Hello,

We sell branded gifts to companies, and our clients keep asking for a small Bluetooth speaker that people will still use a year later. Please design one: flat, rechargeable and waterproof, with a swinging handle. We expect to sell 50,000 a year.

People will carry it in one hand, hang it on a hook, and stand it on a desk or beside a pool. When standing, it should lean back 20 to 30 degrees, so that the sound reaches seated people. Working a control must not knock it over or fold it up. Someone will also yank it by the handle, so allow for a 40 N pull by hand.

Packed, it has to fit in 145 x 145 x 32 mm and weigh under 300 g. It must survive sand and a drop into the pool: IP67, 1 m of water for 30 minutes. Power and volume must be found by touch, with wet fingers. It should also take phone calls.

We want at least 4 W of sound with some bass, 8 hours of play at moderate volume, and a full charge within 3 hours. Charging is by USB-C, and any cable must fit, including those with the largest plug body the standard allows, 12.35 x 6.5 mm.

Each client's logo is printed here, in small lots, after the speakers arrive. We need a flat area of at least 40 x 16 mm for it, and our printers must not have to open anything that keeps water out.

The factory cost should be about 9 dollars before printing. The maker is an ordinary consumer electronics house. It has pressing, die casting, turning, plastics and rubber moulding, extrusion, painting, die cutting and board assembly, and the usual suppliers of catalogue parts.

Regards,
Purchasing

---

**What makes it stand**

The thickness limit and the lean work against each other. Suppose I cut the bottom of a 32 mm thick body at 20 degrees and let it stand on that. The base reaches 17 mm behind its middle, and a body 100 mm high has its centre 50 x sin 20 = 17 mm back. It is already at the point of tipping, so it needs a rear leg. A separate flip-out leg would do, but it adds a moulding and a hinge, and the cost aim speaks against both. The handle already swings, so I make it the leg.

The body is 118 mm square. The handle is a U-shaped band, pivoted 38 mm above the body's middle, with its crossbar 105.5 mm from the pivot. Folded, it lies round the bottom. Opened 56 degrees, its two rubber feet and the crest of a strip under the body touch the table 90 mm apart, and the body leans 23.6 degrees. Overhead, it leaves an opening 81 mm high for the hand or a hook. The crossbar's inner face swings at 102 mm radius and the strip's crest reaches 101.3, so the handle passes right round.

The strip is a wedge, with its crest 9 mm in front of its rear edge. A press along a key's own axis follows the wall's draft, and would pass 15 mm in front of a flat strip's rear edge. A key clicks at 2.7 N, and 2.7 N x 15 = 40 N mm, against about 2.6 N x 15 = 39 N mm of weight: the speaker would rock forward. The same press passes only 6 mm in front of the crest. Even 5 N x 6 = 30 N mm can't tip it there, against about 2.6 N x 22 = 57 N mm of weight.

A finger pressing straight down on the keys puts half its force on the rear feet, 52 mm behind the pivot. A 5 N press therefore asks 0.13 N m of the pivot. I estimate plain friction at 0.22 to 0.32 N m dry but only 0.14 wet, which is too close. So each hub gets a ridge that drops 0.3 mm deep into grooves in the housing when folded, overhead and standing. An O-ring under the pivot screw's head is the spring. It is squeezed 0.3 mm in a groove and 0.6 mm between grooves. Leaving a groove should take about 0.9 N m dry, and 0.45 wet with an aged ring. Even the low figure holds a press of about 16 N.

**Bass without a hole**

A single cell at 3.7 V can drive only 3.7² / (2 x 4) = 1.7 W into 4 ohm, so the board carries a step-up converter and a class D stage. I buy a 45 mm waterproof driver, 4 ohm and 5 W. A second driver would add cost and take the room that I need for bass.

The body holds about 0.2 litre of air. A 10 mm port tuned to 90 Hz would have to be about 140 mm long, and would let the pool in. A passive radiator does the same job and stays shut: an EPDM diaphragm, 36 x 58 mm, moulded round a steel plate of 3.2 g.

Driver, radiator and cell side by side need 45 + 40 + 34 = 119 mm before walls and handle. That just fits the limit, but it makes a larger and heavier body. I put the cell behind the radiator instead and use the thickness. From the back:

- flap tab 1.4, floor 2.4, tape 0.5, cell 10, foam pad 2
- guard bars 1.6, radiator's inward room 2.7, its weight and rubber 1.8
- skin 1, air 3, grille 1.6

That makes 28.0 mm. The guard bars keep the radiator off the cell, and the squeezed pad leaves the cell room to swell.

**Keeping 1 m of water out**

One metre of water is 10 kPa. On a front 112 mm square it gives 125 N, so I want that force to close the joint. The housing is a tub, open at the front. A baffle drops in from there, carries driver and radiator, and seats on a ledge. Eight screws hold it, each with an O-ring under its head, and the grille covers them all. A tongue on the wall squeezes an oval silicone cord in the baffle's groove from 2.2 to 1.55 mm, 29.5 %. The side walls are 3.2 mm thick to carry both tongue and ledge; the floor is 2.4.

The pivot screws run into brass inserts in blind holes, so they never enter the sealed room. The three keys are one silicone piece. Each key's foot is squeezed between its hole and a collar of the retainer behind it. The power key is 13.6 mm across and the volume keys 9.6, with ridges 0.3 mm high to tell them apart. The microphone sits behind a pinhole and a membrane, and is potted from behind so that it doesn't hear the loudspeaker's chamber.

The USB-C socket has its own sealing ring. A well of 13.4 x 7.4 mm leads to it, and a silicone flap plugs the mouth. The flap pulls out 4.5 mm on a tether and turns aside.

**Materials and tools**

At 50,000 a year, moulds pay for themselves and operations by hand don't. Housing, handle, baffle, radiator ring and grille are injection moulded in black ASA. Black ABS shouldn't be left in the sun, and this speaker is meant to stand beside a pool. ASA weathers better but costs more; I take a grade that yields at 40 MPa or above. The retainer sits in the dark and is moulded in ABS. A bent aluminium handle would need punching, finishing and separate hubs; the moulded one leaves the tool with eyes, ridges and foot holes. The housing has 1 degree of draft, cored bosses, and slides for key holes and pivots. The handle parts along the middle of its band. The caps over the pivot screws are PP, because their snap bead has to strip off the core, in a grade stabilised against sunlight. Rubber pieces are mostly compression moulded. The radiator weight and name plate are blanked from strip; tape and pad are die cut.

For the logo there is an anodised aluminium plate, 46 x 20 mm, in the grille. The grille itself pulls off four rubber bushes, so it can be printed too, and the seal stays shut.

**Putting it together**

Inserts go in first, then the flap's tether is drawn through its hole. Light pipe, keypad and microphone are built on the retainer at the bench, and this unit goes into the top wall from inside. Cell and pad are stuck in and the leads plugged in. Then the board is lowered on to two pins; its edge wedges the keys home, and three screws hold it. Cloth tape then holds the cell's leads to the floor, because the driver's magnet comes down beside them. The loaded baffle follows, with its eight screws, a leak test and a tone sweep. The handle's ridges slide along the grooves, then come friction rings, pivot screws, caps, feet and foot strip, and last the grille and plate.

The driver's own two leads have to stay loose until the baffle closes. A magnet 0.7 mm off the floor would crush any that stray under it. I set the driver far enough forward to leave 2.7 mm there; the two leads need 2.4 mm even where they cross.

**Check against the brief**

- Packed size: met, 129 x 128.7 x 28 mm over feet, caps and flap tab.
- Mass: met, 270 g.
- Lean: met, 23.6 degrees.
- Working a control: met by the sums, for a 5 N press straight down and for one along the key's own axis.
- 40 N pull: met by the sum, for a pull in line with the arms at room temperature. I size for 50 N, spread over an 80 mm hand. The crossbar then sees 50 x (125/4 - 80/8) = 1,060 N mm, or 33 MPa, where the ASA yields at 40 or above. Hot from the sun it yields sooner, and a slanting pull also bends the arms: neither case is shown, and both must be worked out before release, with a thicker band if they need it. The pivot screw's neck sees about 30 MPa, plus its tightening; the torque must keep the two below about 205, where annealed 304 yields.
- IP67: to be tested. What keeps water out at 1 m keeps dust out too. With the worst tolerances, gasket squeeze midway between screws may fall to about 17 %.
- Found by touch: provided for, by size and ridges; to be tried with wet fingers.
- Calls: provided for; sound quality to be tested.
- 4 W and bass: to be tested. I estimate that the radiator swings 2.2 mm in and 2.7 out at 5 W. Outward is the tight side, because the crest of its roll rests only 1.25 mm behind the grille and rises nearly as far at full swing. Unless a measured swing proves smaller, the grille must move forward; the thickness limit leaves 4 mm.
- 8 hours: met by the sum, 1,800 mAh / 180 mA = 10 hours. At full music level I expect about 7.
- Charge in 3 hours: estimated at 2.4, to be tested.
- Plug body: met, with at least 0.4 mm a side.
- Logo: met, 46 x 20 mm, with no seal opened.
- 9 dollars: not costed; a priced parts list must settle it before tooling. One driver, a handle that is also the stand, plastic mouldings and catalogue parts serve it. The special pivot screw, the grille's bushes and the ASA work against it, and so does the amplifier's bridge of separate transistors. That bridge also has no short-circuit cut-out of its own and relies on a fuse and the cell's protection; whether they act in time is still to be worked out.

A black speaker beside a pool gets hot: the cell's temperature in full sun has to be tested against its maker's limit, and a lighter colour chosen if it goes over.

Some other weak spots stay open. The housing's bosses may sink a little on the back, and would then need thinner walls; their pilot holes need long cores. A driver lead left under the magnet isn't crushed but may buzz, which the tone sweep has to show.

design.py (build123d, millimetres) builds the pieces and their assembly, and ends with product, the parts list, where each made piece names the folder of its shop programs. Its other words: bodies: what moves as one, the first standing still; joins: how the copies of a body hold; joints: a tree, each at 0 in the pose drawn; after: joints that move first; holds_by: the pair that keeps a setting, or hand, or load; lifted: off the floor for this move; followers: pushed along until they touch; cables: drawn only; order: each copy with the way it comes from, and how far; show: about six seconds of the product at work; in_place: wound, tied or threaded where it sits; limbs: a latch, tab or flap that bends as part of its piece; yearly: how many are made in a year; spec: the ratings, loads, sizes and flows of such a product; turn: leaves its place by turning. Part 1 of 2:

FILE: design.py
"""Waterproof 5 W Bluetooth speaker whose handle is also its stand."""
import math

from build123d import *

# The body's own axes: x across, y up, z from the back to the grille.

# Housing
SIDE, DEPTH, CORNER = 118, 25, 13
BACK_ROUND, FRONT_ROUND = 2, 0.5
DRAFT, RIB_DRAFT = 1, 0.6
WALL, FLOOR, RIM, RIB = 3.2, 2.4, 1.2, 1.4
STUB_W, STUB_ROOM = 3.5, 0.7  # a pocket for the stub of a neighbour's gate

# Main seal: the gasket sticks in a groove of the baffle, and a tongue on the wall squeezes it until the baffle seats on the ledge
LEDGE_Z, TONGUE_Z, TONGUE_W = 21.4, 22, 0.7
GROOVE_INSET, GROOVE_W, GLAND_H = 3.1, 1.5, 1.55
GASKET_W, GASKET_H, GASKET_NUBS = 1.3, 2.2, 24

# Thread-forming screws 2.6 and their bosses
SCREW_D, PILOT_D, CLEAR_D, BOSS_D = 2.6, 2.1, 2.9, 5.2
HEAD_D, HEAD_H, WASHER_HEAD_D = 4.9, 2.16, 6.5
CASE_CORNER, CASE_SIDE, CASE_BOSS_Z = 49, 49.5, 20.1
WALL_SCREWS = [(i * CASE_CORNER, j * CASE_CORNER) for i in (-1, 1) for j in (-1, 1)] + [(-CASE_SIDE, 0), (CASE_SIDE, 0), (0, -CASE_SIDE)]
TOP_SCREW = (0, 45.5)
CASE_SCREWS = WALL_SCREWS + [TOP_SCREW]

# Handle
PIVOT_Y, PIVOT_Z = 38, DEPTH / 2
BAND_W, BAND_T, BAR_T, REACH, BEND = 17.5, 4, 3.5, 105.5, 17.5
BAND_GAP, BAND_STEP, BAND_SKIN = 1.5, 0.5, 0.9
ARM_X = SIDE / 2 + BAND_GAP  # inner face of an arm
OPENING = 56
CAP_D, CAP_GAP = 13.5, 0.15
CAP_T, CAP_SKIRT, CAP_BEAD_Z, CAP_BEAD_R, CAP_SNAP = 1, 1.8, 1.25, 0.45, 0.2
NUB_X, NUB_Z, NUB_D, NUB_H = 41, 5.5, 3, 2
NUB_STEM_D, NUB_STEM_L = 2.2, 2.3

# Pivot: an O-ring of 60 Shore A under a shoulder screw's head presses a ridge of the arm on to a pad of the housing
RING_BORE, RING_CORD, RING_SQUEEZE = 5, 2, 0.3
PAD_D, PAD_X, HUB_D, HUB_GAP, EYE_X = 15, 59.4, 16, 0.1, 60.8
DETENTS, DETENT_H, DETENT_W, DETENT_FLANK = (0, OPENING), 0.3, 1.5, 35  # it clicks in when folded, overhead and as a stand
SHOULDER_D, PIVOT_HEAD_D, PIVOT_HEAD_H = 5, 9.5, 1
SHOULDER_L = EYE_X + RING_CORD - RING_SQUEEZE - PAD_X
THREAD_D, THREAD_L, NECK_D, NECK_L, HEX_AF, HEX_DEEP = 3, 4.2, 2.3, 0.7, 2.5, 1.8
INSERT_D, INSERT_L, INSERT_HOLE, INSERT_BOSS = 4, 4, 5, 8

# Foot strip under the bottom wall: a wedge, its crest so far forward that a press along a key's axis can't tip the speaker
STRIP_L, STRIP_W, STRIP_T, STRIP_SUNK, STRIP_Z, STRIP_CREST = 90, 12, 5.5, 1, 0.6, 9

# Top wall: keys (x, diameter), lamp and microphone
KEY_Z = 13.5
KEYS = [(36, 14), (19.5, 10), (5.5, 10)]
LAMP_X, LAMP_D, MIC_X, MIC_HOLE = -7.5, 1.6, -14, 1.4
KEY_PROUD, KEY_GAP, MARK_W, MARK_H = 0.1, 0.2, 0.9, 0.3
KEY_TOPS, KEY_WEB, STEM_ROOT, STEM_D, STEM_L = (0.9, 0.6, 0.6), 0.7, 3, 2.6, 3.4  # each key clicks at about 2.7 N
KEY_SEAL_H, KEY_SEAL_BITE = 1.1, 0.15  # hole and collar each bite so far into a key's foot
FLANGE_T, LIP_R, LIP_H, MIC_LIP_D, LAMP_LIP_D = 1.2, 0.45, 0.4, 4.8, 2.8
RETAINER_W, RETAINER_T, RETAINER_ENDS = 15.4, 1.8, (-19.5, 44.5)
WEDGES, WEDGE_H = (-18.5, -4.5, 12.5, 27, 43), 0.6
MIC_D, MIC_H, MIC_SUNK, SLEEVE_D, POTTING_D, POTTING_T, VENT_T = 4, 1.5, 0.5, 5.8, 4.4, 1.3, 0.2
MIC_BACK, MIC_LEAD_D, MIC_LEAD_PITCH = MIC_SUNK + VENT_T + MIC_H, 0.7, 1.7
PIPE_W, PIPE_L, PIPE_KEY_W, PIPE_KEY_L, PIPE_KEY_T, PIPE_KEY_OFF = 2.2, 5.3, 4.4, 6, 1.1, 0.8

# Charging port
FLAP_X, FLAP_Y, FLAP_W, FLAP_H, FLAP_R = -33, 47.5, 22, 11, 2.5
TAB_W, TAB_L, TAB_LAP, TAB_T = 6.5, 5.5, 2.3, 1.4
FLAP_T, FLAP_GAP, FLAP_PULL, PORT_PAD = 1.5, 0.25, 4.5, 5.2
MOUTH_W, MOUTH_H, MOUTH_R, MOUTH_Z = 20, 9, 1.5, 4  # the plug seals here, round both well and tether
PLUG_L, PLUG_WALL, PLUG_BITE, PLUG_SOLID = 2.3, 1.7, 0.3, 4.5
TETHER_X, TETHER_D, BARB_D, BARB_L, TAIL_D, TAIL_L = 8, 2, 3, 1.5, 1.4, 3.5
WELL_W, WELL_H, WELL_R, WELL_WALL = 13.4, 7.4, 1.2, 1.5  # clears a USB-C plug body of 12.35 x 6.5
USB_AT, USB_W, USB_H, USB_L = (FLAP_X - 2.5, FLAP_Y + 0.5), 8.94, 3.16, 7.5  # USB-C receptacle
USB_SEAL_T, USB_SEAL_SEAT, USB_LEAD_IN = 0.8, 0.62, 0.4

# Main board, its parts toward the back
SWITCH_W, SWITCH_L, SWITCH_H, PLUNGER_L, SWITCH_TRAVEL, KEY_PLAY = 4.5, 2.6, 3.3, 0.8, 0.2, 0.3
BOARD_X0, BOARD_X1, BOARD_Y0, BOARD_Y1, BOARD_T, BOARD_Z = -42, 44, 11, 52, 1.6, 15.2
BOARD_SCREWS = [(28, 44), (-16, 39), (40, 27)]
BOARD_PINS, PIN_D, POST_D = [(-38, 37), (40, 42)], 2, 3.2
ANTENNA_AT = (-26, 21.5)  # 10 x 15, with no metal within 15 of its tip and sides
CELL_HEADER_X, DRIVER_HEADER_X, HEADER_Y, HEADER_Z = 29, 13, 11.8, 12.4  # mouths of the side-entry headers
CELL_PITCH, DRIVER_LEAD_PITCH, MIC_HEADER = 2.5, 2, (-14, 46.5, 12.4)  # JST XH, PH and SH

# Cell 103450, taped into a cradle; a foam pad lies between it and the baffle's guard
CELL_AT, CELL_W, CELL_L, CELL_T, PROTECTION_L = (-24, -29), 34, 51.5, 10, 4.5
TAPE_W, TAPE_L, TAPE_T, CELL_PAD_T = 26, 38, 0.5, 3
CRADLE_H, CRADLE_STEP, CRADLE_GAP = 8, 3.3, 0.5
LEADS_AT, LEADS_W, LEADS_H, LEAD_TAPE_W, LEAD_TAPE_L, LEAD_TAPE_T = (20, 4), 5.4, 2.4, 6, 13, 0.2  # tape over the cell's leads

# Baffle, driver and passive radiator
BAFFLE_Z0, BAFFLE_Z1, FIT = LEDGE_Z, 24.6, 0.15
VENT_AT, VENT_D, VENT_HOLE = (-24, 33), 7.6, 2
CUP_D, CUP_BORE, CUP_SEAT = 8.8, 7, 22.3
SEAL_BORE, SEAL_CORD, SEAL_SEAT, SEAL_SEAT_D = 2.5, 1, 0.8, 4.9
DRIVER_AT, DRIVER_D, DRIVER_DEEP, DRIVER_PITCH, DRIVER_Z, DRIVER_T = (22, -13), 45, 13, 37, 18.1, 0.8  # its two leads may cross under the magnet
CONE_D, EDGE_T, EDGE_SEAT, COLLAR_T = 40, 1.2, 0.95, 2
TAG_X, TAG_Y, TAG_Z = 4, 20, -7
RADIATOR_AT, RADIATOR_W, RADIATOR_RUN, RADIATOR_Z = (-24, -19), 36, 22, 21
RADIATOR_RIM, ROLL_W, ROLL_T, SKIN_T = 3, 5.5, 0.85, 1
BEAD_W, BEAD_T, BEAD_SEAT = 2.5, 1.5, 1.2
CLAMP_W, CLAMP_T, CLAMP_WALL = 40, 1.2, 1.4
WEIGHT_W, WEIGHT_T, WEIGHT_HOLE = 13, 1, 2.5
WRAP_W, WRAP_T = 1.5, 0.8  # rubber beside and behind the weight's edge
GUARD_Z, GUARD_T, GUARD_W, GUARD_BARS = 14.9, 1.6, 6, (-17, -5, 7)  # clear of the radiator's stroke at full power

# Grille and name plate
GRILLE_Z, GRILLE_T, GRILLE_HOLE, GRILLE_PITCH = 25, 1.6, 3.2, 4.4
GRILLE_DRAFT = 4
GRILLE_GAP = 0.6  # all round, inside the housing's rim: it clears the stub of the gate, and lets water run out
PEGS, PEG_D, PEG_L = [(38, 40), (-38, 40), (38, -40), (-50, -33)], 3.4, 4.4  # they fit one way only
PEG_CORE_D, PEG_CORE_L = 1.4, 2.8
SOCKET_D, SOCKET_L, BUSH_L, NOTCH_X, NOTCH_W = 5.6, 4.7, 4, -25, 8
PLATE_AT, PLATE_W, PLATE_H, PLATE_T, PLATE_R, PLATE_HOLE = (27, -42), 46, 20, 0.5, 4, 5

UP = (Align.CENTER, Align.CENTER, Align.MIN)
DOWN = (Align.CENTER, Align.CENTER, Align.MAX)


def slope(degrees):
    return math.tan(math.radians(degrees))


def half_side(z):
    """From the middle to the drafted outside of a wall."""
    return SIDE / 2 - (DEPTH - z) * slope(DRAFT)


def outline(z, inset):
    """The body's section at z, so far inside its skin."""
    inset += SIDE / 2 - half_side(z)
    return RectangleRounded(SIDE - 2 * inset, SIDE - 2 * inset, CORNER - inset)


TOP_WALL = Pos(0, half_side(KEY_Z) - WALL, KEY_Z) * Rot(-90 - DRAFT, 0, 0)  # its inner face, z outward
STRIP_SEAT = Pos(0, STRIP_SUNK - half_side(STRIP_Z), STRIP_Z) * Rot(90 + DRAFT, 0, 0) * Pos(0, STRIP_W / 2)
PIVOTS = [Pos(0, PIVOT_Y, PIVOT_Z) * Rot(0, side * 90, 0) for side in (1, -1)]  # z outward
NUBS = [Pos(side * NUB_X, NUB_Z * slope(RIB_DRAFT) - REACH, NUB_Z) * Rot(90, 0, 0) for side in (1, -1)]  # z outward
SWITCH_Y = TOP_WALL.position.Y - STEM_L - KEY_PLAY - PLUNGER_L - SWITCH_L / 2
DRIVER_SCREWS = [(DRIVER_AT[0] + i * DRIVER_PITCH / 2, DRIVER_AT[1] + j * DRIVER_PITCH / 2) for i in (-1, 1) for j in (-1, 1)]


def band(z, inset, width):
    """A ring that follows the body's section; its middle lies so far inside the skin."""
    inset += SIDE / 2 - half_side(z)
    for edge, mode in ((inset - width / 2, Mode.ADD), (inset + width / 2, Mode.SUBTRACT)):
        RectangleRounded(SIDE - 2 * edge, SIDE - 2 * edge, CORNER - edge, mode=mode)


def ridge(height):
    """The section of a detent, from the pad's face at x = PAD_X inward."""
    run = 1 / slope(DETENT_FLANK)
    Polygon(*[(PAD_X - deep, side * (DETENT_W / 2 - deep * run))
              for deep, side in ((-2 * HUB_GAP, -1), (-2 * HUB_GAP, 1), (height, 1), (height, -1))], align=None)


def housing_room():
    """The bare inside of the tub."""
    with BuildPart() as room:
        with BuildSketch(Plane.XY.offset(DEPTH)):
            outline(DEPTH, RIM)
        extrude(amount=LEDGE_Z - DEPTH, taper=DRAFT)
        with BuildSketch(Plane.XY.offset(LEDGE_Z)):
            outline(TONGUE_Z, WALL - TONGUE_W)
        extrude(amount=TONGUE_Z - LEDGE_Z, mode=Mode.SUBTRACT)
        with BuildSketch(Plane.XY.offset(TONGUE_Z)):
            outline(TONGUE_Z, WALL)
        extrude(amount=FLOOR - TONGUE_Z, taper=DRAFT)
        fillet(room.edges().group_by(Axis.Z)[0], 1)
        fillet(room.edges().filter_by_position(Axis.Z, TONGUE_Z - 0.01, TONGUE_Z + 0.01), 0.15)
    return room.part


def make_housing():
    mouth = BOARD_Z - USB_L
    with BuildPart() as housing:
        with BuildSketch(Plane.XY.offset(DEPTH)):
            outline(DEPTH, 0)
        extrude(amount=-DEPTH, taper=DRAFT)
        fillet(housing.edges().group_by(Axis.Z)[0], BACK_ROUND)
        fillet(housing.edges().group_by(Axis.Z)[-1], FRONT_ROUND)
        add(housing_room(), mode=Mode.SUBTRACT)

        # Bosses for baffle and board, the outer ones tied to the wall
        for x, y in WALL_SCREWS:
            tie = 6.5 if x and y else 7.5
            with BuildSketch(Plane.XY.offset(CASE_BOSS_Z - 1)):
                with Locations(Location((x, y), math.degrees(math.atan2(y, x)))):
                    Rectangle(tie, RIB, align=(Align.MIN, Align.CENTER))
            extrude(amount=FLOOR - CASE_BOSS_Z + 0.5, taper=-RIB_DRAFT)
        for places, top in ((CASE_SCREWS, CASE_BOSS_Z), (BOARD_SCREWS, BOARD_Z)):
            with Locations(*[(x, y, top) for x, y in places]):
                Cone(BOSS_D / 2 + (top - 2) * slope(RIB_DRAFT), BOSS_D / 2, top - 2, align=DOWN)
                Cone(PILOT_D / 2 - (top - FLOOR) * slope(RIB_DRAFT), PILOT_D / 2, top - FLOOR, align=DOWN, mode=Mode.SUBTRACT)
        with Locations(*[(x, y, BOARD_Z) for x, y in BOARD_PINS]):  # cross-shaped posts with pins that locate the board
            Cylinder(PIN_D / 2 - 0.05, BOARD_T, align=UP)
        with BuildSketch(Plane.XY.offset(BOARD_Z)):
            with Locations(*BOARD_PINS):
                Rectangle(POST_D, RIB)
                Rectangle(RIB, POST_D)
        extrude(amount=FLOOR - BOARD_Z, taper=-RIB_DRAFT)

        # Cradle of the cell: two sides, an end that leaves room for the leads, and a step at the pouch's shoulder
        half, end = CELL_W / 2 + CRADLE_GAP + RIB / 2, CELL_AT[1] + CELL_L / 2 + CRADLE_GAP + RIB / 2
        start = WALL - SIDE / 2 - RIB / 2  # in the bottom wall
        sides = [(x, (start + end + RIB / 2) / 2, RIB, end + RIB / 2 - start, CRADLE_H) for x in (-half, half)]
        for x, y, w, h, high in sides + [(-half / 3, end, 4 * half / 3, RIB, CRADLE_H), (0, end - PROTECTION_L, 2 * half, RIB, CRADLE_STEP)]:
            with BuildSketch(Plane.XY.offset(FLOOR + high)):
                with Locations((CELL_AT[0] + x, y)):
                    Rectangle(w, h)
            extrude(amount=-high, taper=-RIB_DRAFT)

        # Pivots: a pad with the grooves of the detents, and a blind hole for the insert
        blind = PAD_X - INSERT_HOLE - 1.3
        for side, pivot in zip((1, -1), PIVOTS):
            with BuildSketch(Plane.XY.offset(PIVOT_Z + INSERT_BOSS / 2)):
                with Locations((side * (blind + 1.5), PIVOT_Y)):
                    Rectangle(3, INSERT_BOSS)
            extrude(amount=FLOOR - PIVOT_Z - INSERT_BOSS / 2, taper=-RIB_DRAFT)
            with Locations(pivot * Pos(0, 0, PAD_X)):
                Cylinder(PAD_D / 2, 1, align=DOWN)
                Cylinder(INSERT_D / 2, INSERT_HOLE, align=DOWN, mode=Mode.SUBTRACT)
            for angle in DETENTS:
                with BuildSketch(Plane(Pos(0, PIVOT_Y, PIVOT_Z) * Rot(angle, 0, 90 - side * 90))):
                    ridge(DETENT_H + HUB_GAP)
                extrude(amount=HUB_D / 2, both=True, mode=Mode.SUBTRACT)

        # Charging port: the flap's recess, the mouth that its plug seals
        with BuildSketch(Plane.XY.offset(FLOOR - 1)):
            with Locations((FLAP_X, FLAP_Y + 0.8)):
                RectangleRounded(FLAP_W + 3, FLAP_H + 4.6, 1)
        extrude(amount=FLAP_T + 0.5)
        with BuildSketch(Plane.XY.offset(FLOOR)):
            with Locations((FLAP_X, FLAP_Y)):
                RectangleRounded(MOUTH_W + 2 * WELL_WALL, MOUTH_H + 2 * WELL_WALL, MOUTH_R)
        extrude(amount=PORT_PAD - FLOOR)
        with BuildSketch(Plane.XY.offset(mouth + WELL_WALL)):
            with Locations(USB_AT):
                RectangleRounded(WELL_W + 2 * WELL_WALL, WELL_H + 2 * WELL_WALL, WELL_R + WELL_WALL)
        extrude(amount=FLOOR - mouth - WELL_WALL, taper=-RIB_DRAFT)
        with BuildSketch():
            with Locations((FLAP_X, FLAP_Y)):
                RectangleRounded(FLAP_W + 2 * FLAP_GAP, FLAP_H + 2 * FLAP_GAP, FLAP_R + FLAP_GAP)
        extrude(amount=FLAP_T, mode=Mode.SUBTRACT)
        with BuildSketch():
            with Locations((FLAP_X, FLAP_Y)):
                RectangleRounded(MOUTH_W, MOUTH_H, MOUTH_R)
        extrude(amount=MOUTH_Z, mode=Mode.SUBTRACT)
        with BuildSketch(Plane.XY.offset(MOUTH_Z)):
            with Locations(USB_AT):
                RectangleRounded(WELL_W, WELL_H, WELL_R)
        extrude(amount=mouth - MOUTH_Z, taper=RIB_DRAFT, mode=Mode.SUBTRACT)
        with BuildSketch(Plane.XY.offset(mouth)):
            with Locations(USB_AT):
                SlotOverall(USB_W + 2 * USB_SEAL_SEAT, USB_H + 2 * USB_SEAL_SEAT)
        extrude(amount=WELL_WALL, mode=Mode.SUBTRACT)
        chamfer(housing.edges(Select.LAST).group_by(Axis.Z)[-1], USB_LEAD_IN)
        with Locations((FLAP_X + TETHER_X, FLAP_Y, MOUTH_Z)):
            Cylinder(TETHER_D / 2, PORT_PAD - MOUTH_Z, align=UP, mode=Mode.SUBTRACT)
            Cone(TETHER_D / 2 + 0.4, TETHER_D / 2, 0.5, align=UP, mode=Mode.SUBTRACT)

        # Keys, lamp and microphone
        with BuildSketch(Plane.XZ.offset(-SIDE / 2)):
            for x, d in KEYS + [(LAMP_X, LAMP_D), (MIC_X, MIC_HOLE)]:
                with Locations((x, KEY_Z)):
                    Circle(d / 2)
        extrude(amount=WALL + 0.6, mode=Mode.SUBTRACT)

        # Rebate of the foot strip
        with BuildSketch(Plane(STRIP_SEAT * Pos(0, -1))):
            Trapezoid(STRIP_L + 0.8, STRIP_W + 2.2, 90 - DRAFT)
        extrude(amount=STRIP_T, mode=Mode.SUBTRACT)
    return housing.part


def make_handle():
    """Origin on the pivot axis, the crossbar toward -y."""
    with BuildPart() as handle:
        for inset, width in ((0, BAND_W - 2 * BAND_STEP), (BAND_SKIN, BAND_W)):  # the outer face stands a step inside the edges
            with BuildPart():
                with BuildSketch():
                    RectangleRounded(2 * (ARM_X + BAND_T - inset), 2 * (REACH - inset), BEND - inset)
                extrude(amount=BAND_W, both=True, taper=RIB_DRAFT)
                with BuildSketch(Plane.YZ):
                    Circle(width / 2)
                    Rectangle(REACH + 1, width, align=(Align.MAX, Align.CENTER))
                extrude(amount=SIDE, both=True, mode=Mode.INTERSECT)
        with BuildSketch():
            RectangleRounded(2 * ARM_X, 2 * (REACH - BAR_T), BEND - BAND_T)
        extrude(amount=BAND_W, both=True, taper=-RIB_DRAFT, mode=Mode.SUBTRACT)
        with BuildPart(mode=Mode.PRIVATE) as hub:  # with the ridge of the detent across it
            with BuildSketch():
                with Locations((PAD_X + HUB_GAP, 0)):
                    Rectangle(BAND_T / 2, BAND_W, align=(Align.MIN, Align.CENTER))
            extrude(amount=BAND_W / 2, both=True, taper=RIB_DRAFT)
            with BuildSketch():
                ridge(DETENT_H)
            extrude(amount=BAND_W / 2, both=True)
            Cylinder(HUB_D / 2, 2 * SIDE, rotation=(0, 90, 0), mode=Mode.INTERSECT)
        with PolarLocations(0, 2):
            add(hub.part)
        with Locations(*[Rot(0, side * 90, 0) * Pos(0, 0, EYE_X) for side in (1, -1)]):
            Cylinder(CAP_D / 2, BAND_T, align=UP, mode=Mode.SUBTRACT)
            Cylinder(SHOULDER_D / 2 + 0.1, BAND_T, align=DOWN, mode=Mode.SUBTRACT)  # turns on the screw's shoulder
        with Locations(*NUBS):
            Cylinder(NUB_STEM_D / 2, 2 * NUB_STEM_L + 0.2, mode=Mode.SUBTRACT)
    return handle.part


def make_pivot_cap():
    """Lies on the screw's head at z = 0."""
    with BuildPart() as cap:
        Cylinder(CAP_D / 2 - CAP_GAP, CAP_T, align=UP)
        chamfer(cap.edges().sort_by(Axis.Z)[-1], 0.2)
        Cylinder(PIVOT_HEAD_D / 2 + CAP_T, CAP_SKIRT, align=DOWN)  # a bead in its skirt snaps behind the head
        Cylinder(PIVOT_HEAD_D / 2, CAP_SKIRT, align=DOWN, mode=Mode.SUBTRACT)
        with Locations((0, 0, -CAP_BEAD_Z)):
            Torus(PIVOT_HEAD_D / 2 - CAP_SNAP + CAP_BEAD_R, CAP_BEAD_R)
    return cap.part


def make_pivot_screw():
    """Shoulder screw M3 with a low head; the shoulder seats on the insert at z = 0"""
    with BuildPart() as screw:
        with Locations((0, 0, SHOULDER_L)):
            Cylinder(PIVOT_HEAD_D / 2, PIVOT_HEAD_H, align=UP)
        fillet(screw.edges().filter_by(GeomType.CIRCLE), 0.3)
        Cylinder(SHOULDER_D / 2, SHOULDER_L, align=UP)
        Cylinder(NECK_D / 2, NECK_L, align=DOWN)
        with Locations((0, 0, -NECK_L)):
            Cylinder(THREAD_D / 2, THREAD_L - NECK_L, align=DOWN)
        with BuildSketch(Plane.XY.offset(SHOULDER_L + PIVOT_HEAD_H)):
            RegularPolygon(HEX_AF / 2, 6, major_radius=False)
        extrude(amount=-HEX_DEEP, mode=Mode.SUBTRACT)
    return screw.part


def make_handle_foot():
    with BuildPart() as foot:
        Cylinder(NUB_D / 2, NUB_H, align=UP)
        fillet(foot.edges().sort_by(Axis.Z)[-1], NUB_D / 2 - 0.1)
        Cylinder(NUB_STEM_D / 2 - 0.05, NUB_STEM_L, align=DOWN)  # stem and shoulder are bonded with cyanoacrylate
        chamfer(foot.edges().sort_by(Axis.Z)[0], 0.3)
    return foot.part

def make_foot_strip():
    """A wedge, flush with the wall at both edges; the speaker stands on its crest"""
    rear = -STRIP_W / 2
    with BuildPart() as strip:
        with BuildSketch(Plane.YZ):
            Polygon((rear, 0), (-rear, 0), (-rear, STRIP_SUNK), (rear + STRIP_CREST, STRIP_T), (rear, STRIP_SUNK), align=None)
        extrude(amount=STRIP_L / 2, both=True)
    return strip.part


def key_strip():
    """The outline that keypad and retainer share"""
    with Locations((sum(RETAINER_ENDS) / 2, 0)):
        RectangleRounded(RETAINER_ENDS[1] - RETAINER_ENDS[0], RETAINER_W, 0.5)

def make_keypad():
    """Three hollow keys of 70 Shore A on one flange; z = 0 lies on the inside of the top wall."""
    top = WALL + KEY_PROUD
    with BuildPart() as keypad:
        with BuildSketch():
            key_strip()
        extrude(amount=-FLANGE_T)
        for x, d in KEYS:
            with Locations((x, 0)):
                Cylinder(d / 2 - KEY_GAP, top, align=UP)
        fillet(keypad.edges().group_by(Axis.Z)[-1], 0.5)
        for (x, d), skin in zip(KEYS, KEY_TOPS):  # sealing foot with its lead-in, hollow and stem
            with Locations((x, 0, KEY_SEAL_H)):
                Cylinder(d / 2 + KEY_SEAL_BITE, KEY_SEAL_H, align=DOWN)
                Cone(d / 2 + KEY_SEAL_BITE, d / 2 - KEY_GAP, 0.7, align=UP)
            with Locations((x, 0, top - skin)):
                Cylinder(d / 2 - KEY_GAP - KEY_WEB, top + FLANGE_T, align=DOWN, mode=Mode.SUBTRACT)
                Cone(STEM_D / 2, STEM_ROOT / 2, top - skin + STEM_L, align=DOWN)
        with BuildSketch(Plane.XY.offset(top)):  # ridges that tell the keys apart by touch
            with Locations((KEYS[0][0], 0)):
                Circle(2.8)
                Circle(2.8 - MARK_W, mode=Mode.SUBTRACT)
                Rectangle(2.2, 3, align=(Align.CENTER, Align.MAX), mode=Mode.SUBTRACT)
                Rectangle(MARK_W, 3.2, align=(Align.CENTER, Align.MAX))
            with Locations((KEYS[1][0], 0), (KEYS[2][0], 0)):
                Rectangle(5, MARK_W)
            with Locations((KEYS[1][0], 0)):
                Rectangle(MARK_W, 5)
        extrude(amount=MARK_H)
        with Locations((MIC_X, 0, -MIC_SUNK)):  # sleeve of the microphone
            Cylinder(SLEEVE_D / 2, MIC_BACK - MIC_SUNK, align=DOWN)
            Cylinder(MIC_D / 2 - 0.1, MIC_BACK, align=DOWN, mode=Mode.SUBTRACT)
        for x, lip, hole in ((MIC_X, MIC_LIP_D, MIC_HOLE + 0.4), (LAMP_X, LAMP_LIP_D, LAMP_D - 0.3)):  # lips seal on the wall round both pinholes
            with Locations((x, 0, LIP_H - LIP_R)):
                Torus(lip / 2, LIP_R)
                Hole(hole / 2)
    return keypad.part


def make_key_retainer():
    """Its collars squeeze the keys' feet into their holes; the board's edge drives it home on five wedges, and backs it"""
    back = FLANGE_T + RETAINER_T
    collars = [(x, d / 2 - KEY_GAP - KEY_WEB + KEY_SEAL_BITE) for x, d in KEYS]
    with BuildPart() as retainer:
        with BuildSketch(Plane.XY.offset(-FLANGE_T)):
            key_strip()
        extrude(amount=-RETAINER_T)
        for x, r in collars:
            with Locations((x, 0, KEY_SEAL_H)):
                Cylinder(r, KEY_SEAL_H + FLANGE_T, align=DOWN)
        chamfer(retainer.edges().group_by(Axis.Z)[-1], 0.25)
        for x, r in collars:
            with Locations((x, 0, KEY_SEAL_H)):
                CounterBoreHole(STEM_ROOT / 2 + 1, r - 1, KEY_SEAL_H + FLANGE_T)
        with BuildSketch(*[Plane.YZ.offset(x) for x in WEDGES]):
            Polygon((-RETAINER_W / 2 + 0.5, -back), (-RETAINER_W / 4, -back - WEDGE_H), (RETAINER_W / 4, -back - WEDGE_H), (RETAINER_W / 4, -back), align=None)
        extrude(amount=RIB / 2, both=True)
        with Locations((MIC_X, 0, -FLANGE_T)):  # the microphone's own cell
            Cylinder(POTTING_D / 2 + 1.3, MIC_BACK + POTTING_T - FLANGE_T, align=DOWN)
            CounterBoreHole(POTTING_D / 2, SLEEVE_D / 2, MIC_BACK - FLANGE_T)
        with Locations((LAMP_X, 0, -FLANGE_T)):  # the light pipe fits one way only
            with Locations((0, PIPE_KEY_OFF)):
                Box(PIPE_KEY_W + 2, PIPE_KEY_L + 2, 2 * PIPE_KEY_T, align=DOWN)
                Box(PIPE_KEY_W + 0.2, PIPE_KEY_L + 0.2, PIPE_KEY_T, align=DOWN, mode=Mode.SUBTRACT)
                with Locations((0, -STUB_ROOM)):
                    Box(STUB_W, PIPE_KEY_L, PIPE_KEY_T, align=DOWN, mode=Mode.SUBTRACT)
            Box(PIPE_W + 0.2, LAMP_D + 0.2, 2 * PIPE_KEY_T, align=DOWN, mode=Mode.SUBTRACT)
    return retainer.part


def make_light_pipe():
    """Its pin is sealed in the keypad's flange; its plate, at z = 0, is keyed in the retainer"""
    turn = PIPE_L - FLANGE_T
    with BuildPart() as pipe:
        with BuildSketch():
            Rectangle(PIPE_W, LAMP_D)
        extrude(amount=-turn - 0.6, taper=DRAFT)
        split(bisect_by=Plane((0, 0, -turn), z_dir=(0, -1, 1)))  # a facet turns the LEDs' light outward
        with Locations((0, PIPE_KEY_OFF)):
            Box(PIPE_KEY_W, PIPE_KEY_L, PIPE_KEY_T, align=DOWN)
        Cone(LAMP_D / 2 - 0.02, LAMP_D / 2 - 0.07, FLANGE_T + WALL, align=UP)
    return pipe.part


def make_port_flap():
    """Its outer face lies on z = 0; it pulls out on its tether, and turns aside on it."""
    with BuildPart() as flap:
        with BuildSketch(Plane.YZ):  # the tab rises out of the face
            with Locations((FLAP_H / 2 - TAB_LAP, 0)):
                Polygon((0, 0), (TAB_L - TAB_LAP, -TAB_T), (TAB_L, -TAB_T), (TAB_L, 0), align=None)
        extrude(amount=TAB_W / 2, both=True)
        fillet(flap.edges().filter_by(Axis.Z), 1)
        with BuildSketch():
            RectangleRounded(FLAP_W, FLAP_H, FLAP_R)
        extrude(amount=FLAP_T)
        with BuildSketch(Plane.XY.offset(FLAP_T)):  # plug, hollow but for the tether's end
            RectangleRounded(MOUTH_W + 2 * PLUG_BITE, MOUTH_H + 2 * PLUG_BITE, MOUTH_R + PLUG_BITE)
            with Locations(((PLUG_WALL - PLUG_SOLID) / 2, 0)):
                RectangleRounded(MOUTH_W + 2 * PLUG_BITE - PLUG_WALL - PLUG_SOLID, MOUTH_H + 2 * (PLUG_BITE - PLUG_WALL), 0.5, mode=Mode.SUBTRACT)
        extrude(amount=PLUG_L)
        chamfer(flap.faces().sort_by(Axis.Z)[-1].outer_wire().edges(), 0.7)
        with Locations((TETHER_X, 0, PORT_PAD + FLAP_PULL)):  # the tether slides snugly in its hole; a tail draws its barb through
            Cylinder(TETHER_D / 2 + 0.05, PORT_PAD + FLAP_PULL - FLAP_T, align=DOWN)
            Cone(BARB_D / 2, TAIL_D / 2, BARB_L, align=UP)
            Cylinder(TAIL_D / 2, BARB_L + TAIL_L, align=UP)
    return flap.part


def racetrack(width, mode=Mode.ADD):
    """An outline concentric with the passive radiator."""
    return SlotCenterToCenter(RADIATOR_RUN, width, rotation=90, mode=mode)


def make_baffle():
    """Closes the tub and carries driver and radiator"""
    seat = DRIVER_Z + DRIVER_T
    with BuildPart() as baffle:
        with BuildSketch(Plane.XY.offset(BAFFLE_Z1)):
            outline(BAFFLE_Z1, RIM + FIT)
        extrude(amount=BAFFLE_Z0 - BAFFLE_Z1, taper=DRAFT)
        with BuildSketch(Plane.XY.offset(BAFFLE_Z0)):  # groove of the gasket
            band(TONGUE_Z, GROOVE_INSET, GROOVE_W)
        extrude(amount=TONGUE_Z + GLAND_H - BAFFLE_Z0, mode=Mode.SUBTRACT)
        with Locations((*USB_AT, BAFFLE_Z0)):  # backs the board behind the socket
            Cone(1.2, 1.3, BAFFLE_Z0 - BOARD_Z - BOARD_T - 0.1, align=DOWN)
        with Locations((*VENT_AT, BAFFLE_Z1)):
            Hole(VENT_HOLE / 2)

        # Driver: a collar that its rubber edge seals on, and four blind bosses
        with Locations((*DRIVER_AT, seat + EDGE_SEAT)):
            high = BAFFLE_Z1 - seat - EDGE_SEAT
            Cone(CONE_D / 2 + COLLAR_T, CONE_D / 2 + COLLAR_T + 0.1, high, align=UP)
            Cone(CONE_D / 2, CONE_D / 2 + 0.1, high, align=UP, mode=Mode.SUBTRACT)
        with Locations(*[(x, y, seat) for x, y in DRIVER_SCREWS]):
            Cone(BOSS_D / 2, BOSS_D / 2 + 0.1, BAFFLE_Z1 - seat, align=UP)
            Cone(PILOT_D / 2, PILOT_D / 2 - 0.06, BAFFLE_Z1 - seat - 1, align=UP, mode=Mode.SUBTRACT)

        # Radiator: a well with a ledge for its bead, a guard behind it that also holds the cell down, and a rebate for the clamp ring
        with BuildSketch(Plane.XY.offset(BAFFLE_Z0)):
            with Locations(RADIATOR_AT):
                racetrack(RADIATOR_W + 4)
        extrude(amount=RADIATOR_Z - 1.8 - BAFFLE_Z0, taper=DRAFT)
        with BuildSketch(Plane.XY.offset(RADIATOR_Z - 1.8)):
            with Locations(*[(RADIATOR_AT[0], RADIATOR_AT[1] + y) for y in GUARD_BARS]):
                Rectangle(RADIATOR_W, GUARD_W)
            with Locations(RADIATOR_AT):
                racetrack(RADIATOR_W - 2 * RADIATOR_RIM + 2 * GUARD_T, Mode.INTERSECT)
        extrude(amount=GUARD_Z - RADIATOR_Z + 1.8, taper=DRAFT)
        with BuildSketch(Plane.XY.offset(BAFFLE_Z1)):
            with Locations(RADIATOR_AT):
                racetrack(RADIATOR_W + 0.5)
        extrude(amount=RADIATOR_Z - BAFFLE_Z1, taper=DRAFT, mode=Mode.SUBTRACT)
        with BuildSketch(Plane.XY.offset(RADIATOR_Z)):
            with Locations(RADIATOR_AT):
                racetrack(RADIATOR_W - 2 * RADIATOR_RIM)
        extrude(amount=GUARD_Z + GUARD_T - RADIATOR_Z, taper=DRAFT, mode=Mode.SUBTRACT)
        with BuildSketch(Plane.XY.offset(BAFFLE_Z1)):
            with Locations(RADIATOR_AT):
                racetrack(CLAMP_W + 2 * FIT)
                RectangleRounded(STUB_W, RADIATOR_RUN + CLAMP_W + 2 * STUB_ROOM, 0.3)  # the ring goes in either way round
        extrude(amount=-CLAMP_T, mode=Mode.SUBTRACT)

        # Cups for the case screws, each with a seat for the O-ring under the screw's head
        with Locations(*[(x, y, CASE_BOSS_Z) for x, y in CASE_SCREWS]):
            Cone(CUP_D / 2 - 0.05, CUP_D / 2, BAFFLE_Z1 - CASE_BOSS_Z, align=UP)
        with Locations(*[(x, y, BAFFLE_Z1) for x, y in CASE_SCREWS]):
            CounterBoreHole(CLEAR_D / 2, CUP_BORE / 2, BAFFLE_Z1 - CUP_SEAT)
            Cylinder(SEAL_SEAT_D / 2, BAFFLE_Z1 - CUP_SEAT + SEAL_SEAT, align=DOWN, mode=Mode.SUBTRACT)

        # Blind sockets for the grille's bushes
        with Locations(*[(x, y, BAFFLE_Z1) for x, y in PEGS]):
            Cone(SOCKET_D / 2 + 1.2, SOCKET_D / 2 + 1.3, SOCKET_L + 1.3, align=DOWN)
            Cone(SOCKET_D / 2 - SOCKET_L * slope(RIB_DRAFT), SOCKET_D / 2, SOCKET_L, align=DOWN, mode=Mode.SUBTRACT)
    return baffle.part


def make_gasket():
    """Endless oval cord of 40 Shore A, at its free size; its nubs grip the sides of the baffle's groove"""
    with BuildPart() as gasket:
        with BuildSketch(mode=Mode.PRIVATE) as line:
            outline(TONGUE_Z, GROOVE_INSET)
        path = line.sketch.wire()
        with BuildSketch(Plane(path @ 0, x_dir=(0, 0, 1), z_dir=path % 0)):
            Ellipse(GASKET_H / 2, GASKET_W / 2)
        sweep(path=path)
        with Locations(*[path @ ((n + 0.5) / GASKET_NUBS) for n in range(GASKET_NUBS)]):
            Cylinder(GROOVE_W / 2 + 0.15, GASKET_H / 3)
    return gasket.part


def make_radiator_weight():
    """Steel plate that tunes the radiator; two pins hold it in the mould"""
    with BuildPart() as weight:
        with BuildSketch():
            racetrack(WEIGHT_W)
            with GridLocations(0, RADIATOR_RUN, 1, 2):
                Circle(WEIGHT_HOLE / 2, mode=Mode.SUBTRACT)
        extrude(amount=-WEIGHT_T)
    return weight.part


def make_radiator():
    """Bead, half roll and skin of 50 Shore A, moulded round the weight's edge; the bead's back lies on z = 0"""
    rim = RADIATOR_W / 2 - RADIATOR_RIM
    with BuildSketch(Plane.XZ.offset(-RADIATOR_RUN / 2)) as section:
        Rectangle(RADIATOR_W / 2, SKIN_T, align=Align.MIN)
        with Locations((RADIATOR_W / 2 - BEAD_W, 0)):
            Rectangle(BEAD_W, BEAD_T, align=Align.MIN)
        with Locations((rim - ROLL_W / 2, 0)):
            Circle(ROLL_W / 2)
            Circle(ROLL_W / 2 - ROLL_T, mode=Mode.SUBTRACT)
        Rectangle(RADIATOR_W, ROLL_W, align=(Align.MIN, Align.MAX), mode=Mode.SUBTRACT)
        with Locations((WEIGHT_W / 2, 0)):
            Rectangle(2 * WRAP_W, WEIGHT_T + WRAP_T, align=(Align.CENTER, Align.MAX))
            Rectangle(WRAP_W, WEIGHT_T, align=Align.MAX, mode=Mode.SUBTRACT)
    with BuildPart() as radiator:
        revolve(section.sketch, Axis((0, RADIATOR_RUN / 2, 0), (0, 0, 1)), 90)
        extrude(section.sketch, RADIATOR_RUN / 2, dir=(0, -1, 0))
        mirror(about=Plane.YZ)
        mirror(about=Plane.XZ)
    return radiator.part


def make_radiator_ring():
    """Its flange seats in the baffle, and its skirt squeezes the radiator's bead; the front lies on z = 0"""
    with BuildPart() as ring:
        for width, deep in ((CLAMP_W, CLAMP_T), (RADIATOR_W, BAFFLE_Z1 - RADIATOR_Z - BEAD_SEAT)):
            with BuildSketch():
                racetrack(width)
            extrude(amount=-deep)
        with BuildSketch():
            racetrack(RADIATOR_W - 2 * CLAMP_WALL)
        extrude(amount=-deep, mode=Mode.SUBTRACT)
    return ring.part


def make_grille_bush():
    """Grips a peg of the grille; two rings hold it in its socket"""
    with BuildPart() as bush:
        Cylinder(SOCKET_D / 2, BUSH_L, align=UP)
        with Locations((0, 0, 1.2), (0, 0, BUSH_L - 1.2)):
            Torus(SOCKET_D / 2 - 0.3, 0.5)
        Hole(PEG_D / 2 - 0.1)
    return bush.part


def grille_holes():
    """A 60 degree pattern that leaves out the corners, the pegs and the name plate."""
    row = GRILLE_PITCH * math.sqrt(3) / 2
    edge, straight = SIDE / 2 - 6.5, SIDE / 2 - CORNER
    places = [((i + j % 2 / 2) * GRILLE_PITCH, j * row) for j in range(-14, 15) for i in range(-13, 14)]
    return [(x, y) for x, y in places
            if math.hypot(max(abs(x) - straight, 0), max(abs(y) - straight, 0)) < edge - straight
            and all(math.dist((x, y), peg) > PEG_D + 1.4 for peg in PEGS)
            and (abs(x - PLATE_AT[0]) > PLATE_W / 2 + 2.8 or abs(y - PLATE_AT[1]) > PLATE_H / 2 + 2.8)]


def make_grille():
    """Pulls off for printing; its back lies on z = 0"""
    stand = GRILLE_Z - BAFFLE_Z1
    with BuildPart() as grille:
        with BuildSketch():
            outline(GRILLE_Z, RIM + GRILLE_GAP)
        extrude(amount=GRILLE_T)
        fillet(grille.edges().group_by(Axis.Z)[-1], 1.2)
        with BuildSketch():
            band(GRILLE_Z, RIM + GRILLE_GAP + GRILLE_T / 2, GRILLE_T)  # a rim to stand on
        extrude(amount=-stand)
        with Locations(*PEGS):
            Cylinder(PEG_D / 2, stand + PEG_L, align=DOWN)
        chamfer(grille.edges().group_by(Axis.Z)[0], 0.4)
        with Locations((NOTCH_X, -SIDE / 2)):  # takes a blade to prise it off, and lets water run out
            Box(NOTCH_W, 7.5, 4 * GRILLE_T, mode=Mode.SUBTRACT)
        with BuildSketch(Plane.XY.offset(GRILLE_T)):
            with Locations(PLATE_AT):
                RectangleRounded(PLATE_W + 2 * FIT, PLATE_H + 2 * FIT, PLATE_R + FIT)
        extrude(amount=-PLATE_T, mode=Mode.SUBTRACT)
        with Locations((*PLATE_AT, GRILLE_T)):  # to push the plate off; it clears the stub of the baffle's sprue
            Hole(PLATE_HOLE / 2)
        with Locations(*[(x, y, GRILLE_T) for x, y in PEGS]):  # cored, so that the face doesn't sink
            Hole(PEG_CORE_D / 2, PEG_CORE_L)
        with Locations(*grille_holes()):
            Cone(GRILLE_HOLE / 2 + GRILLE_T * slope(GRILLE_DRAFT), GRILLE_HOLE / 2, GRILLE_T, align=UP, mode=Mode.SUBTRACT)
    return grille.part


def make_name_plate():
    """Blank, for the customer's print"""
    with BuildPart() as plate:
        with BuildSketch():
            RectangleRounded(PLATE_W, PLATE_H, PLATE_R)
        extrude(amount=PLATE_T)
    return plate.part


def make_cell_tape(thickness=TAPE_T):
    """Foam, adhesive on both faces"""
    with BuildPart() as tape:
        with BuildSketch():
            RectangleRounded(TAPE_W, TAPE_L, 2)
        extrude(amount=thickness)
    return tape.part


def make_cell_pad():
    """Soft foam, adhesive on one face, at its free size; it leaves the cell room to swell"""
    return make_cell_tape(CELL_PAD_T)


def make_main_board():
    """Lies turned over, so that its x runs against the body's"""
    with BuildPart() as board:
        with BuildSketch():
            with Locations((-BOARD_X1, BOARD_Y0)):
                RectangleRounded(BOARD_X1 - BOARD_X0, BOARD_Y1 - BOARD_Y0, 0.8, align=Align.MIN)
            for places, d in ((BOARD_SCREWS, CLEAR_D), ([TOP_SCREW], BOSS_D + 1), (BOARD_PINS[:1], PIN_D)):
                with Locations(*[(-x, y) for x, y in places]):
                    Circle(d / 2, mode=Mode.SUBTRACT)
            with Locations(*[(-x, y) for x, y in BOARD_PINS[1:]]):
                SlotOverall(PIN_D + 1, PIN_D, mode=Mode.SUBTRACT)
        extrude(amount=BOARD_T)
    return board.part


# Bought parts
def make_screw(length, washer_d=HEAD_D):
    with BuildPart() as screw:
        Cylinder(HEAD_D / 2, HEAD_H, align=UP)
        fillet(screw.edges().sort_by(Axis.Z)[-1], 1)
        Cylinder(washer_d / 2, 0.7, align=UP)
        Cylinder(SCREW_D / 2, length, align=DOWN)
        chamfer(screw.edges().sort_by(Axis.Z)[0], 1)
        with Locations((0, 0, HEAD_H), Location((0, 0, HEAD_H), 90)):
            Box(2.6, 0.6, 2.4, mode=Mode.SUBTRACT)
    return screw.part


def make_o_ring(bore, cord):
    with BuildPart() as ring:
        Torus((bore + cord) / 2, cord / 2)
    return ring.part


def make_insert():
    with BuildPart() as insert:
        Cylinder(INSERT_D / 2, INSERT_L, align=DOWN)
        Hole(THREAD_D / 2)
    return insert.part


def make_driver_frame():
    """Flange, basket, magnet and solder tags; the flange's back lies on z = 0."""
    r = CONE_D / 2
    with BuildPart() as frame:
        with BuildSketch(Plane.XZ):
            Polygon((0, -DRIVER_DEEP), (13, -DRIVER_DEEP), (13, TAG_Z), (r - 4, TAG_Z), (r, 0), (r - 0.9, 0), (r - 4.5, TAG_Z + 1), (0, TAG_Z + 1), align=None)
        revolve(axis=Axis.Z)
        with Locations((0, 0, -3)):
            with PolarLocations(r - 2, 4, start_angle=45):
                Box(8, 14, 3.5, mode=Mode.SUBTRACT)
        with BuildSketch():
            Circle(DRIVER_D / 2)
            SlotCenterToCenter(DRIVER_PITCH * math.sqrt(2), 7, rotation=45)
            SlotCenterToCenter(DRIVER_PITCH * math.sqrt(2), 7, rotation=-45)
            Circle(r - 0.9, mode=Mode.SUBTRACT)
            with GridLocations(DRIVER_PITCH, DRIVER_PITCH, 2, 2):
                Circle(CLEAR_D / 2, mode=Mode.SUBTRACT)
        extrude(amount=DRIVER_T)
    return frame.part


def make_driver_tags():
    with BuildPart() as tags:
        with Locations((0, 15, TAG_Z)):
            Box(2 * TAG_X + 3, 3, 0.8, align=DOWN)
        with Locations((-TAG_X, TAG_Y - 2, TAG_Z - 0.4), (TAG_X, TAG_Y - 2, TAG_Z - 0.4)):
            Box(2.4, 4, 0.4, align=DOWN)
    return tags.part


def make_driver_cone():
    """Sealing edge, roll, cone and dust cap."""
    r, t = CONE_D / 2, DRIVER_T
    with BuildPart() as cone:
        with BuildSketch(Plane.XZ):
            with BuildLine():
                for z in (t, t + 0.5):
                    Line((r, z), (r - 1, z))
                    ThreePointArc((r - 1, z), (r - 3, z + 1.6), (r - 5, z))
                    Line((r - 5, z), (7, z - 4))
                    ThreePointArc((7, z - 4), (4, z - 2.4), (0, z - 1.8))
                Line((0, t - 1.8), (0, t - 1.3))
                Polyline((r, t), (DRIVER_D / 2, t), (DRIVER_D / 2, t + EDGE_T), (r, t + EDGE_T), (r, t + 0.5))
            make_face()
        revolve(axis=Axis.Z)
    return cone.part


def make_cell():
    """Pouch, with its protection board under tape at +y."""
    with BuildPart() as cell:
        with Locations((0, -PROTECTION_L / 2)):
            Box(CELL_W, CELL_L - PROTECTION_L, CELL_T, align=UP)
        fillet(cell.edges().filter_by(Axis.Y), 3)
        with Locations((0, (CELL_L - PROTECTION_L) / 2, CELL_T / 2)):
            Box(CELL_W - 1.5, PROTECTION_L, 3.6)
    return cell.part

def make_lead_tape():
    """Holds the cell's leads to the floor, clear of the driver's magnet."""
    with BuildPart() as tape:
        Box(LEAD_TAPE_W, LEAD_TAPE_L, LEAD_TAPE_T, align=UP)
        Box(LEAD_TAPE_W, LEADS_W + 2 * LEAD_TAPE_T, LEADS_H + LEAD_TAPE_T, align=UP)
        Box(LEAD_TAPE_W, LEADS_W, LEADS_H, align=UP, mode=Mode.SUBTRACT)
    return tape.part


def make_usb_socket():
    with BuildPart() as socket:
        with BuildSketch():
            SlotOverall(USB_W, USB_H)
        extrude(amount=USB_L)
        with BuildSketch(Plane.XY.offset(USB_L)):
            SlotOverall(8.34, 2.56)
            Rectangle(6.69, 0.7, mode=Mode.SUBTRACT)
        extrude(amount=-6.2, mode=Mode.SUBTRACT)
    return socket.part


def make_usb_seal():
    """The receptacle's own ring round its mouth, at its free size."""
    with BuildPart() as seal:
        with BuildSketch(Plane.XY.offset(USB_L - 0.1)):
            SlotOverall(USB_W + 2 * USB_SEAL_T, USB_H + 2 * USB_SEAL_T)
            SlotOverall(USB_W, USB_H, mode=Mode.SUBTRACT)
        extrude(amount=-1)
    return seal.part

def make_switch():
    with BuildPart() as switch:
        Box(SWITCH_W, SWITCH_L, SWITCH_H, align=UP)
        with Locations((0, SWITCH_L / 2, SWITCH_H / 2)):
            Box(2.1, 2 * (0.8 + SWITCH_TRAVEL), 1.3, mode=Mode.SUBTRACT)
    return switch.part


def make_switch_plunger():
    with BuildPart() as plunger:
        with Locations((0, SWITCH_L / 2, SWITCH_H / 2)):
            Box(2, 2 * PLUNGER_L, 1.2)
    return plunger.part


def make_potting():
    """Poured round the microphone's leads; it shuts the capsule off from the loudspeaker's chamber."""
    with BuildPart() as potting:
        Cylinder(POTTING_D / 2, POTTING_T, align=DOWN)
        with GridLocations(MIC_LEAD_PITCH, 0, 2, 1):
            Hole(MIC_LEAD_D / 2)
    return potting.part


def make_disc(d, thickness):
    with BuildPart() as disc:
        Cylinder(d / 2, thickness, align=DOWN)
    return disc.part


# The stand: the body leans back until the foot strip and the handle's feet both touch the floor
HANDLE_IN_BODY = Pos(0, PIVOT_Y, PIVOT_Z) * Rot(OPENING, 0, 0)
heel = (STRIP_SEAT * Pos(0, STRIP_CREST - STRIP_W / 2, STRIP_T)).position
toe = (HANDLE_IN_BODY * NUBS[0] * Pos(0, 0, NUB_H - NUB_D / 2)).position - heel
LEAN = math.degrees(math.atan2(toe.Y, -toe.Z) - math.asin(NUB_D / 2 / math.hypot(toe.Y, toe.Z)))
BODY = Rot(90 + LEAN, 0, 0) * Rot(0, 180, 0) * Pos(-heel)
HANDLE = BODY * HANDLE_IN_BODY
KEYPAD = BODY * TOP_WALL
FLAP = BODY * Pos(FLAP_X, FLAP_Y)
BOARD = BODY * Pos(0, 0, BOARD_Z + BOARD_T) * Rot(0, 180, 0)
DRIVER = BODY * Pos(*DRIVER_AT, DRIVER_Z)
RADIATOR = BODY * Pos(*RADIATOR_AT, RADIATOR_Z)
CELL = BODY * Pos(*CELL_AT, FLOOR + TAPE_T)
USB = BOARD * Pos(-USB_AT[0], USB_AT[1], BOARD_T)
MIC = KEYPAD * Pos(MIC_X, 0, -MIC_SUNK)
SWITCHES = [BOARD * Pos(-x, SWITCH_Y, BOARD_T) for x, _ in KEYS]
AXLES = [BODY * pivot for pivot in PIVOTS]

if __name__ == "__main__":
    cap, pivot_screw, foot, insert = make_pivot_cap(), make_pivot_screw(), make_handle_foot(), make_insert()
    friction_ring, screw_seal = make_o_ring(RING_BORE, RING_CORD), make_o_ring(SEAL_BORE, SEAL_CORD)
    long_screw, short_screw, case_screw = make_screw(10), make_screw(5), make_screw(10, WASHER_HEAD_D)
    switch, plunger, bush = make_switch(), make_switch_plunger(), make_grille_bush()
    assembly = Compound(children=[
        BODY * make_housing(),  # Housing-1
        HANDLE * make_handle(),  # Handle-1
        *[axle * Pos(0, 0, PAD_X) * insert for axle in AXLES],  # Insert
        *[axle * Pos(0, 0, EYE_X + (RING_CORD - RING_SQUEEZE) / 2) * friction_ring for axle in AXLES],  # Friction ring
        *[axle * Pos(0, 0, PAD_X) * pivot_screw for axle in AXLES],  # Pivot screw
        *[axle * Pos(0, 0, PAD_X + SHOULDER_L + PIVOT_HEAD_H) * cap for axle in AXLES],  # Pivot cap
        *[HANDLE * nub * foot for nub in NUBS],  # Handle foot
        BODY * STRIP_SEAT * make_foot_strip(),  # Foot strip-1
        FLAP * make_port_flap(),  # Port flap-1
        KEYPAD * make_keypad(),  # Keypad-1
        KEYPAD * make_key_retainer(),  # Key retainer-1
        KEYPAD * Pos(LAMP_X, 0, -FLANGE_T) * make_light_pipe(),  # Light pipe-1
        MIC * make_disc(MIC_D - 0.3, VENT_T),  # Microphone membrane-1
        MIC * Pos(0, 0, -VENT_T) * make_disc(MIC_D, MIC_H),  # Microphone-1
        MIC * Pos(0, 0, -VENT_T - MIC_H) * make_potting(),  # Microphone potting-1
        BOARD * make_main_board(),  # Main board-1
        USB * make_usb_socket(),  # USB socket-1
        USB * make_usb_seal(),  # USB seal-1
        *[place * switch for place in SWITCHES],  # Switch
        *[place * plunger for place in SWITCHES],  # Switch plunger
        *[BODY * Pos(x, y, BOARD_Z + BOARD_T) * long_screw for x, y in BOARD_SCREWS],  # Board screw
        CELL * Pos(0, -PROTECTION_L / 2, -TAPE_T) * make_cell_tape(),  # Cell tape-1
        CELL * make_cell(),  # Cell-1
        CELL * Pos(0, -PROTECTION_L / 2, CELL_T) * make_cell_pad(),  # Cell pad-1
        BODY * Pos(*LEADS_AT, FLOOR) * make_lead_tape(),  # Lead tape-1
        BODY * Pos(0, 0, TONGUE_Z + GLAND_H / 2) * make_gasket(),  # Gasket-1
        BODY * make_baffle(),  # Baffle-1
        DRIVER * make_driver_frame(),  # Driver frame-1
        DRIVER * make_driver_cone(),  # Driver cone-1
        DRIVER * make_driver_tags(),  # Driver terminals-1
        *[BODY * Pos(x, y, DRIVER_Z) * Rot(180, 0, 0) * short_screw for x, y in DRIVER_SCREWS],  # Driver screw
        RADIATOR * make_radiator(),  # Radiator diaphragm-1
        RADIATOR * make_radiator_weight(),  # Radiator weight-1
        BODY * Pos(*RADIATOR_AT, BAFFLE_Z1) * make_radiator_ring(),  # Radiator ring-1
        BODY * Pos(*VENT_AT, BAFFLE_Z1 + VENT_T) * make_disc(VENT_D, VENT_T),  # Pressure vent-1
        *[BODY * Pos(x, y, CUP_SEAT - SEAL_SEAT / 2) * screw_seal for x, y in CASE_SCREWS],  # Screw seal
        *[BODY * Pos(x, y, CUP_SEAT) * case_screw for x, y in CASE_SCREWS],  # Case screw
        *[BODY * Pos(x, y, BAFFLE_Z1 - SOCKET_L) * bush for x, y in PEGS],  # Grille bush
        BODY * Pos(0, 0, GRILLE_Z) * make_grille(),  # Grille-1
        BODY * Pos(*PLATE_AT, GRILLE_Z + GRILLE_T - PLATE_T) * make_name_plate(),  # Name plate-1
    ])


def point(frame, *xyz):
    return list((frame * Pos(*xyz)).position)


def way(frame, *xyz):
    return list((frame * Pos(*xyz)).position - frame.position)


def copies(name, count):
    return [f"{name}-{n + 1}" for n in range(count)]


def put(names, frame=BODY, toward=(0, 0, 1), travel=40):
    return {"put": names, "from": way(frame, *toward), "travel": travel}


def lead(colour, d, *stations):
    """A wire through (point, direction) pairs in the body's axes."""
    return {"d": d, "finish": f"{colour} pvc", "through": [["body", point(BODY, *p), way(BODY, *v)] for p, v in stations]}


def made(folder, material, finish):
    return {"folder": folder, "material": material, "finish": finish}


BLACK, SOFT_BLACK = "#2e2e30 plastic", "#2e2e30 rubber"
DRIVER_NAME = "waterproof full-range loudspeaker 45 x 45 x 16, 4 ohm, 5 W"
SWITCH_NAME = "side-push tactile switch 4.5 x 3.4, surface mount, 1.6 N"
USB_NAME = "waterproof USB-C receptacle with sealing ring, vertical, 16 pins, 7.5 high"
FRONT, BACK, NORTH, SOUTH, EAST, WEST = (0, 0, 1), (0, 0, -1), (0, 1, 0), (0, -1, 0), (1, 0, 0), (-1, 0, 0)
KEY_NAMES = ["power key", "louder key", "softer key"]
ARM_NAMES, ARM_TILT = ["left arm", "right arm"], math.degrees((DETENT_H + HUB_GAP) / (REACH - BEND))
KEY_TILT = [math.degrees((KEY_PLAY + SWITCH_TRAVEL) / (d / 2 + 1)) for _, d in KEYS]

product = {
    "name": "Portable speaker with a pivoting handle",
    "yearly": 50000,
    "pieces": {
        "Housing": made("housing", "ASA", BLACK),  # all ASA is of a grade that yields at 40 MPa or above
        "Handle": made("handle", "ASA", BLACK),
        "Pivot cap": made("pivot_cap", "PP", BLACK),  # a grade stabilised against sunlight
        "Pivot screw": {**made("pivot_screw", "stainless steel 304", "stainless steel"),
                        "threads": [{"male": True, "d": THREAD_D, "pitch": 0.5, "from": [0, 0, -NECK_L], "to": [0, 0, -THREAD_L]}]},
        "Handle foot": made("handle_foot", "rubber NBR", "black rubber"),
        "Foot strip": made("foot_strip", "rubber EPDM", "black rubber"),
        "Port flap": made("port_flap", "silicone", SOFT_BLACK),
        "Keypad": made("keypad", "silicone", SOFT_BLACK),
        "Key retainer": made("key_retainer", "ABS", BLACK),
        "Light pipe": made("light_pipe", "acrylic", "clear"),
        "Main board": {"folder": "main_board", "material": "FR4", "finish": "green"},
        "Cell tape": made("cell_tape", "foam", "white foam"),
        "Cell pad": made("cell_pad", "foam", "black foam"),
        "Gasket": made("gasket", "silicone", "grey rubber"),
        "Baffle": made("baffle", "ASA", BLACK),
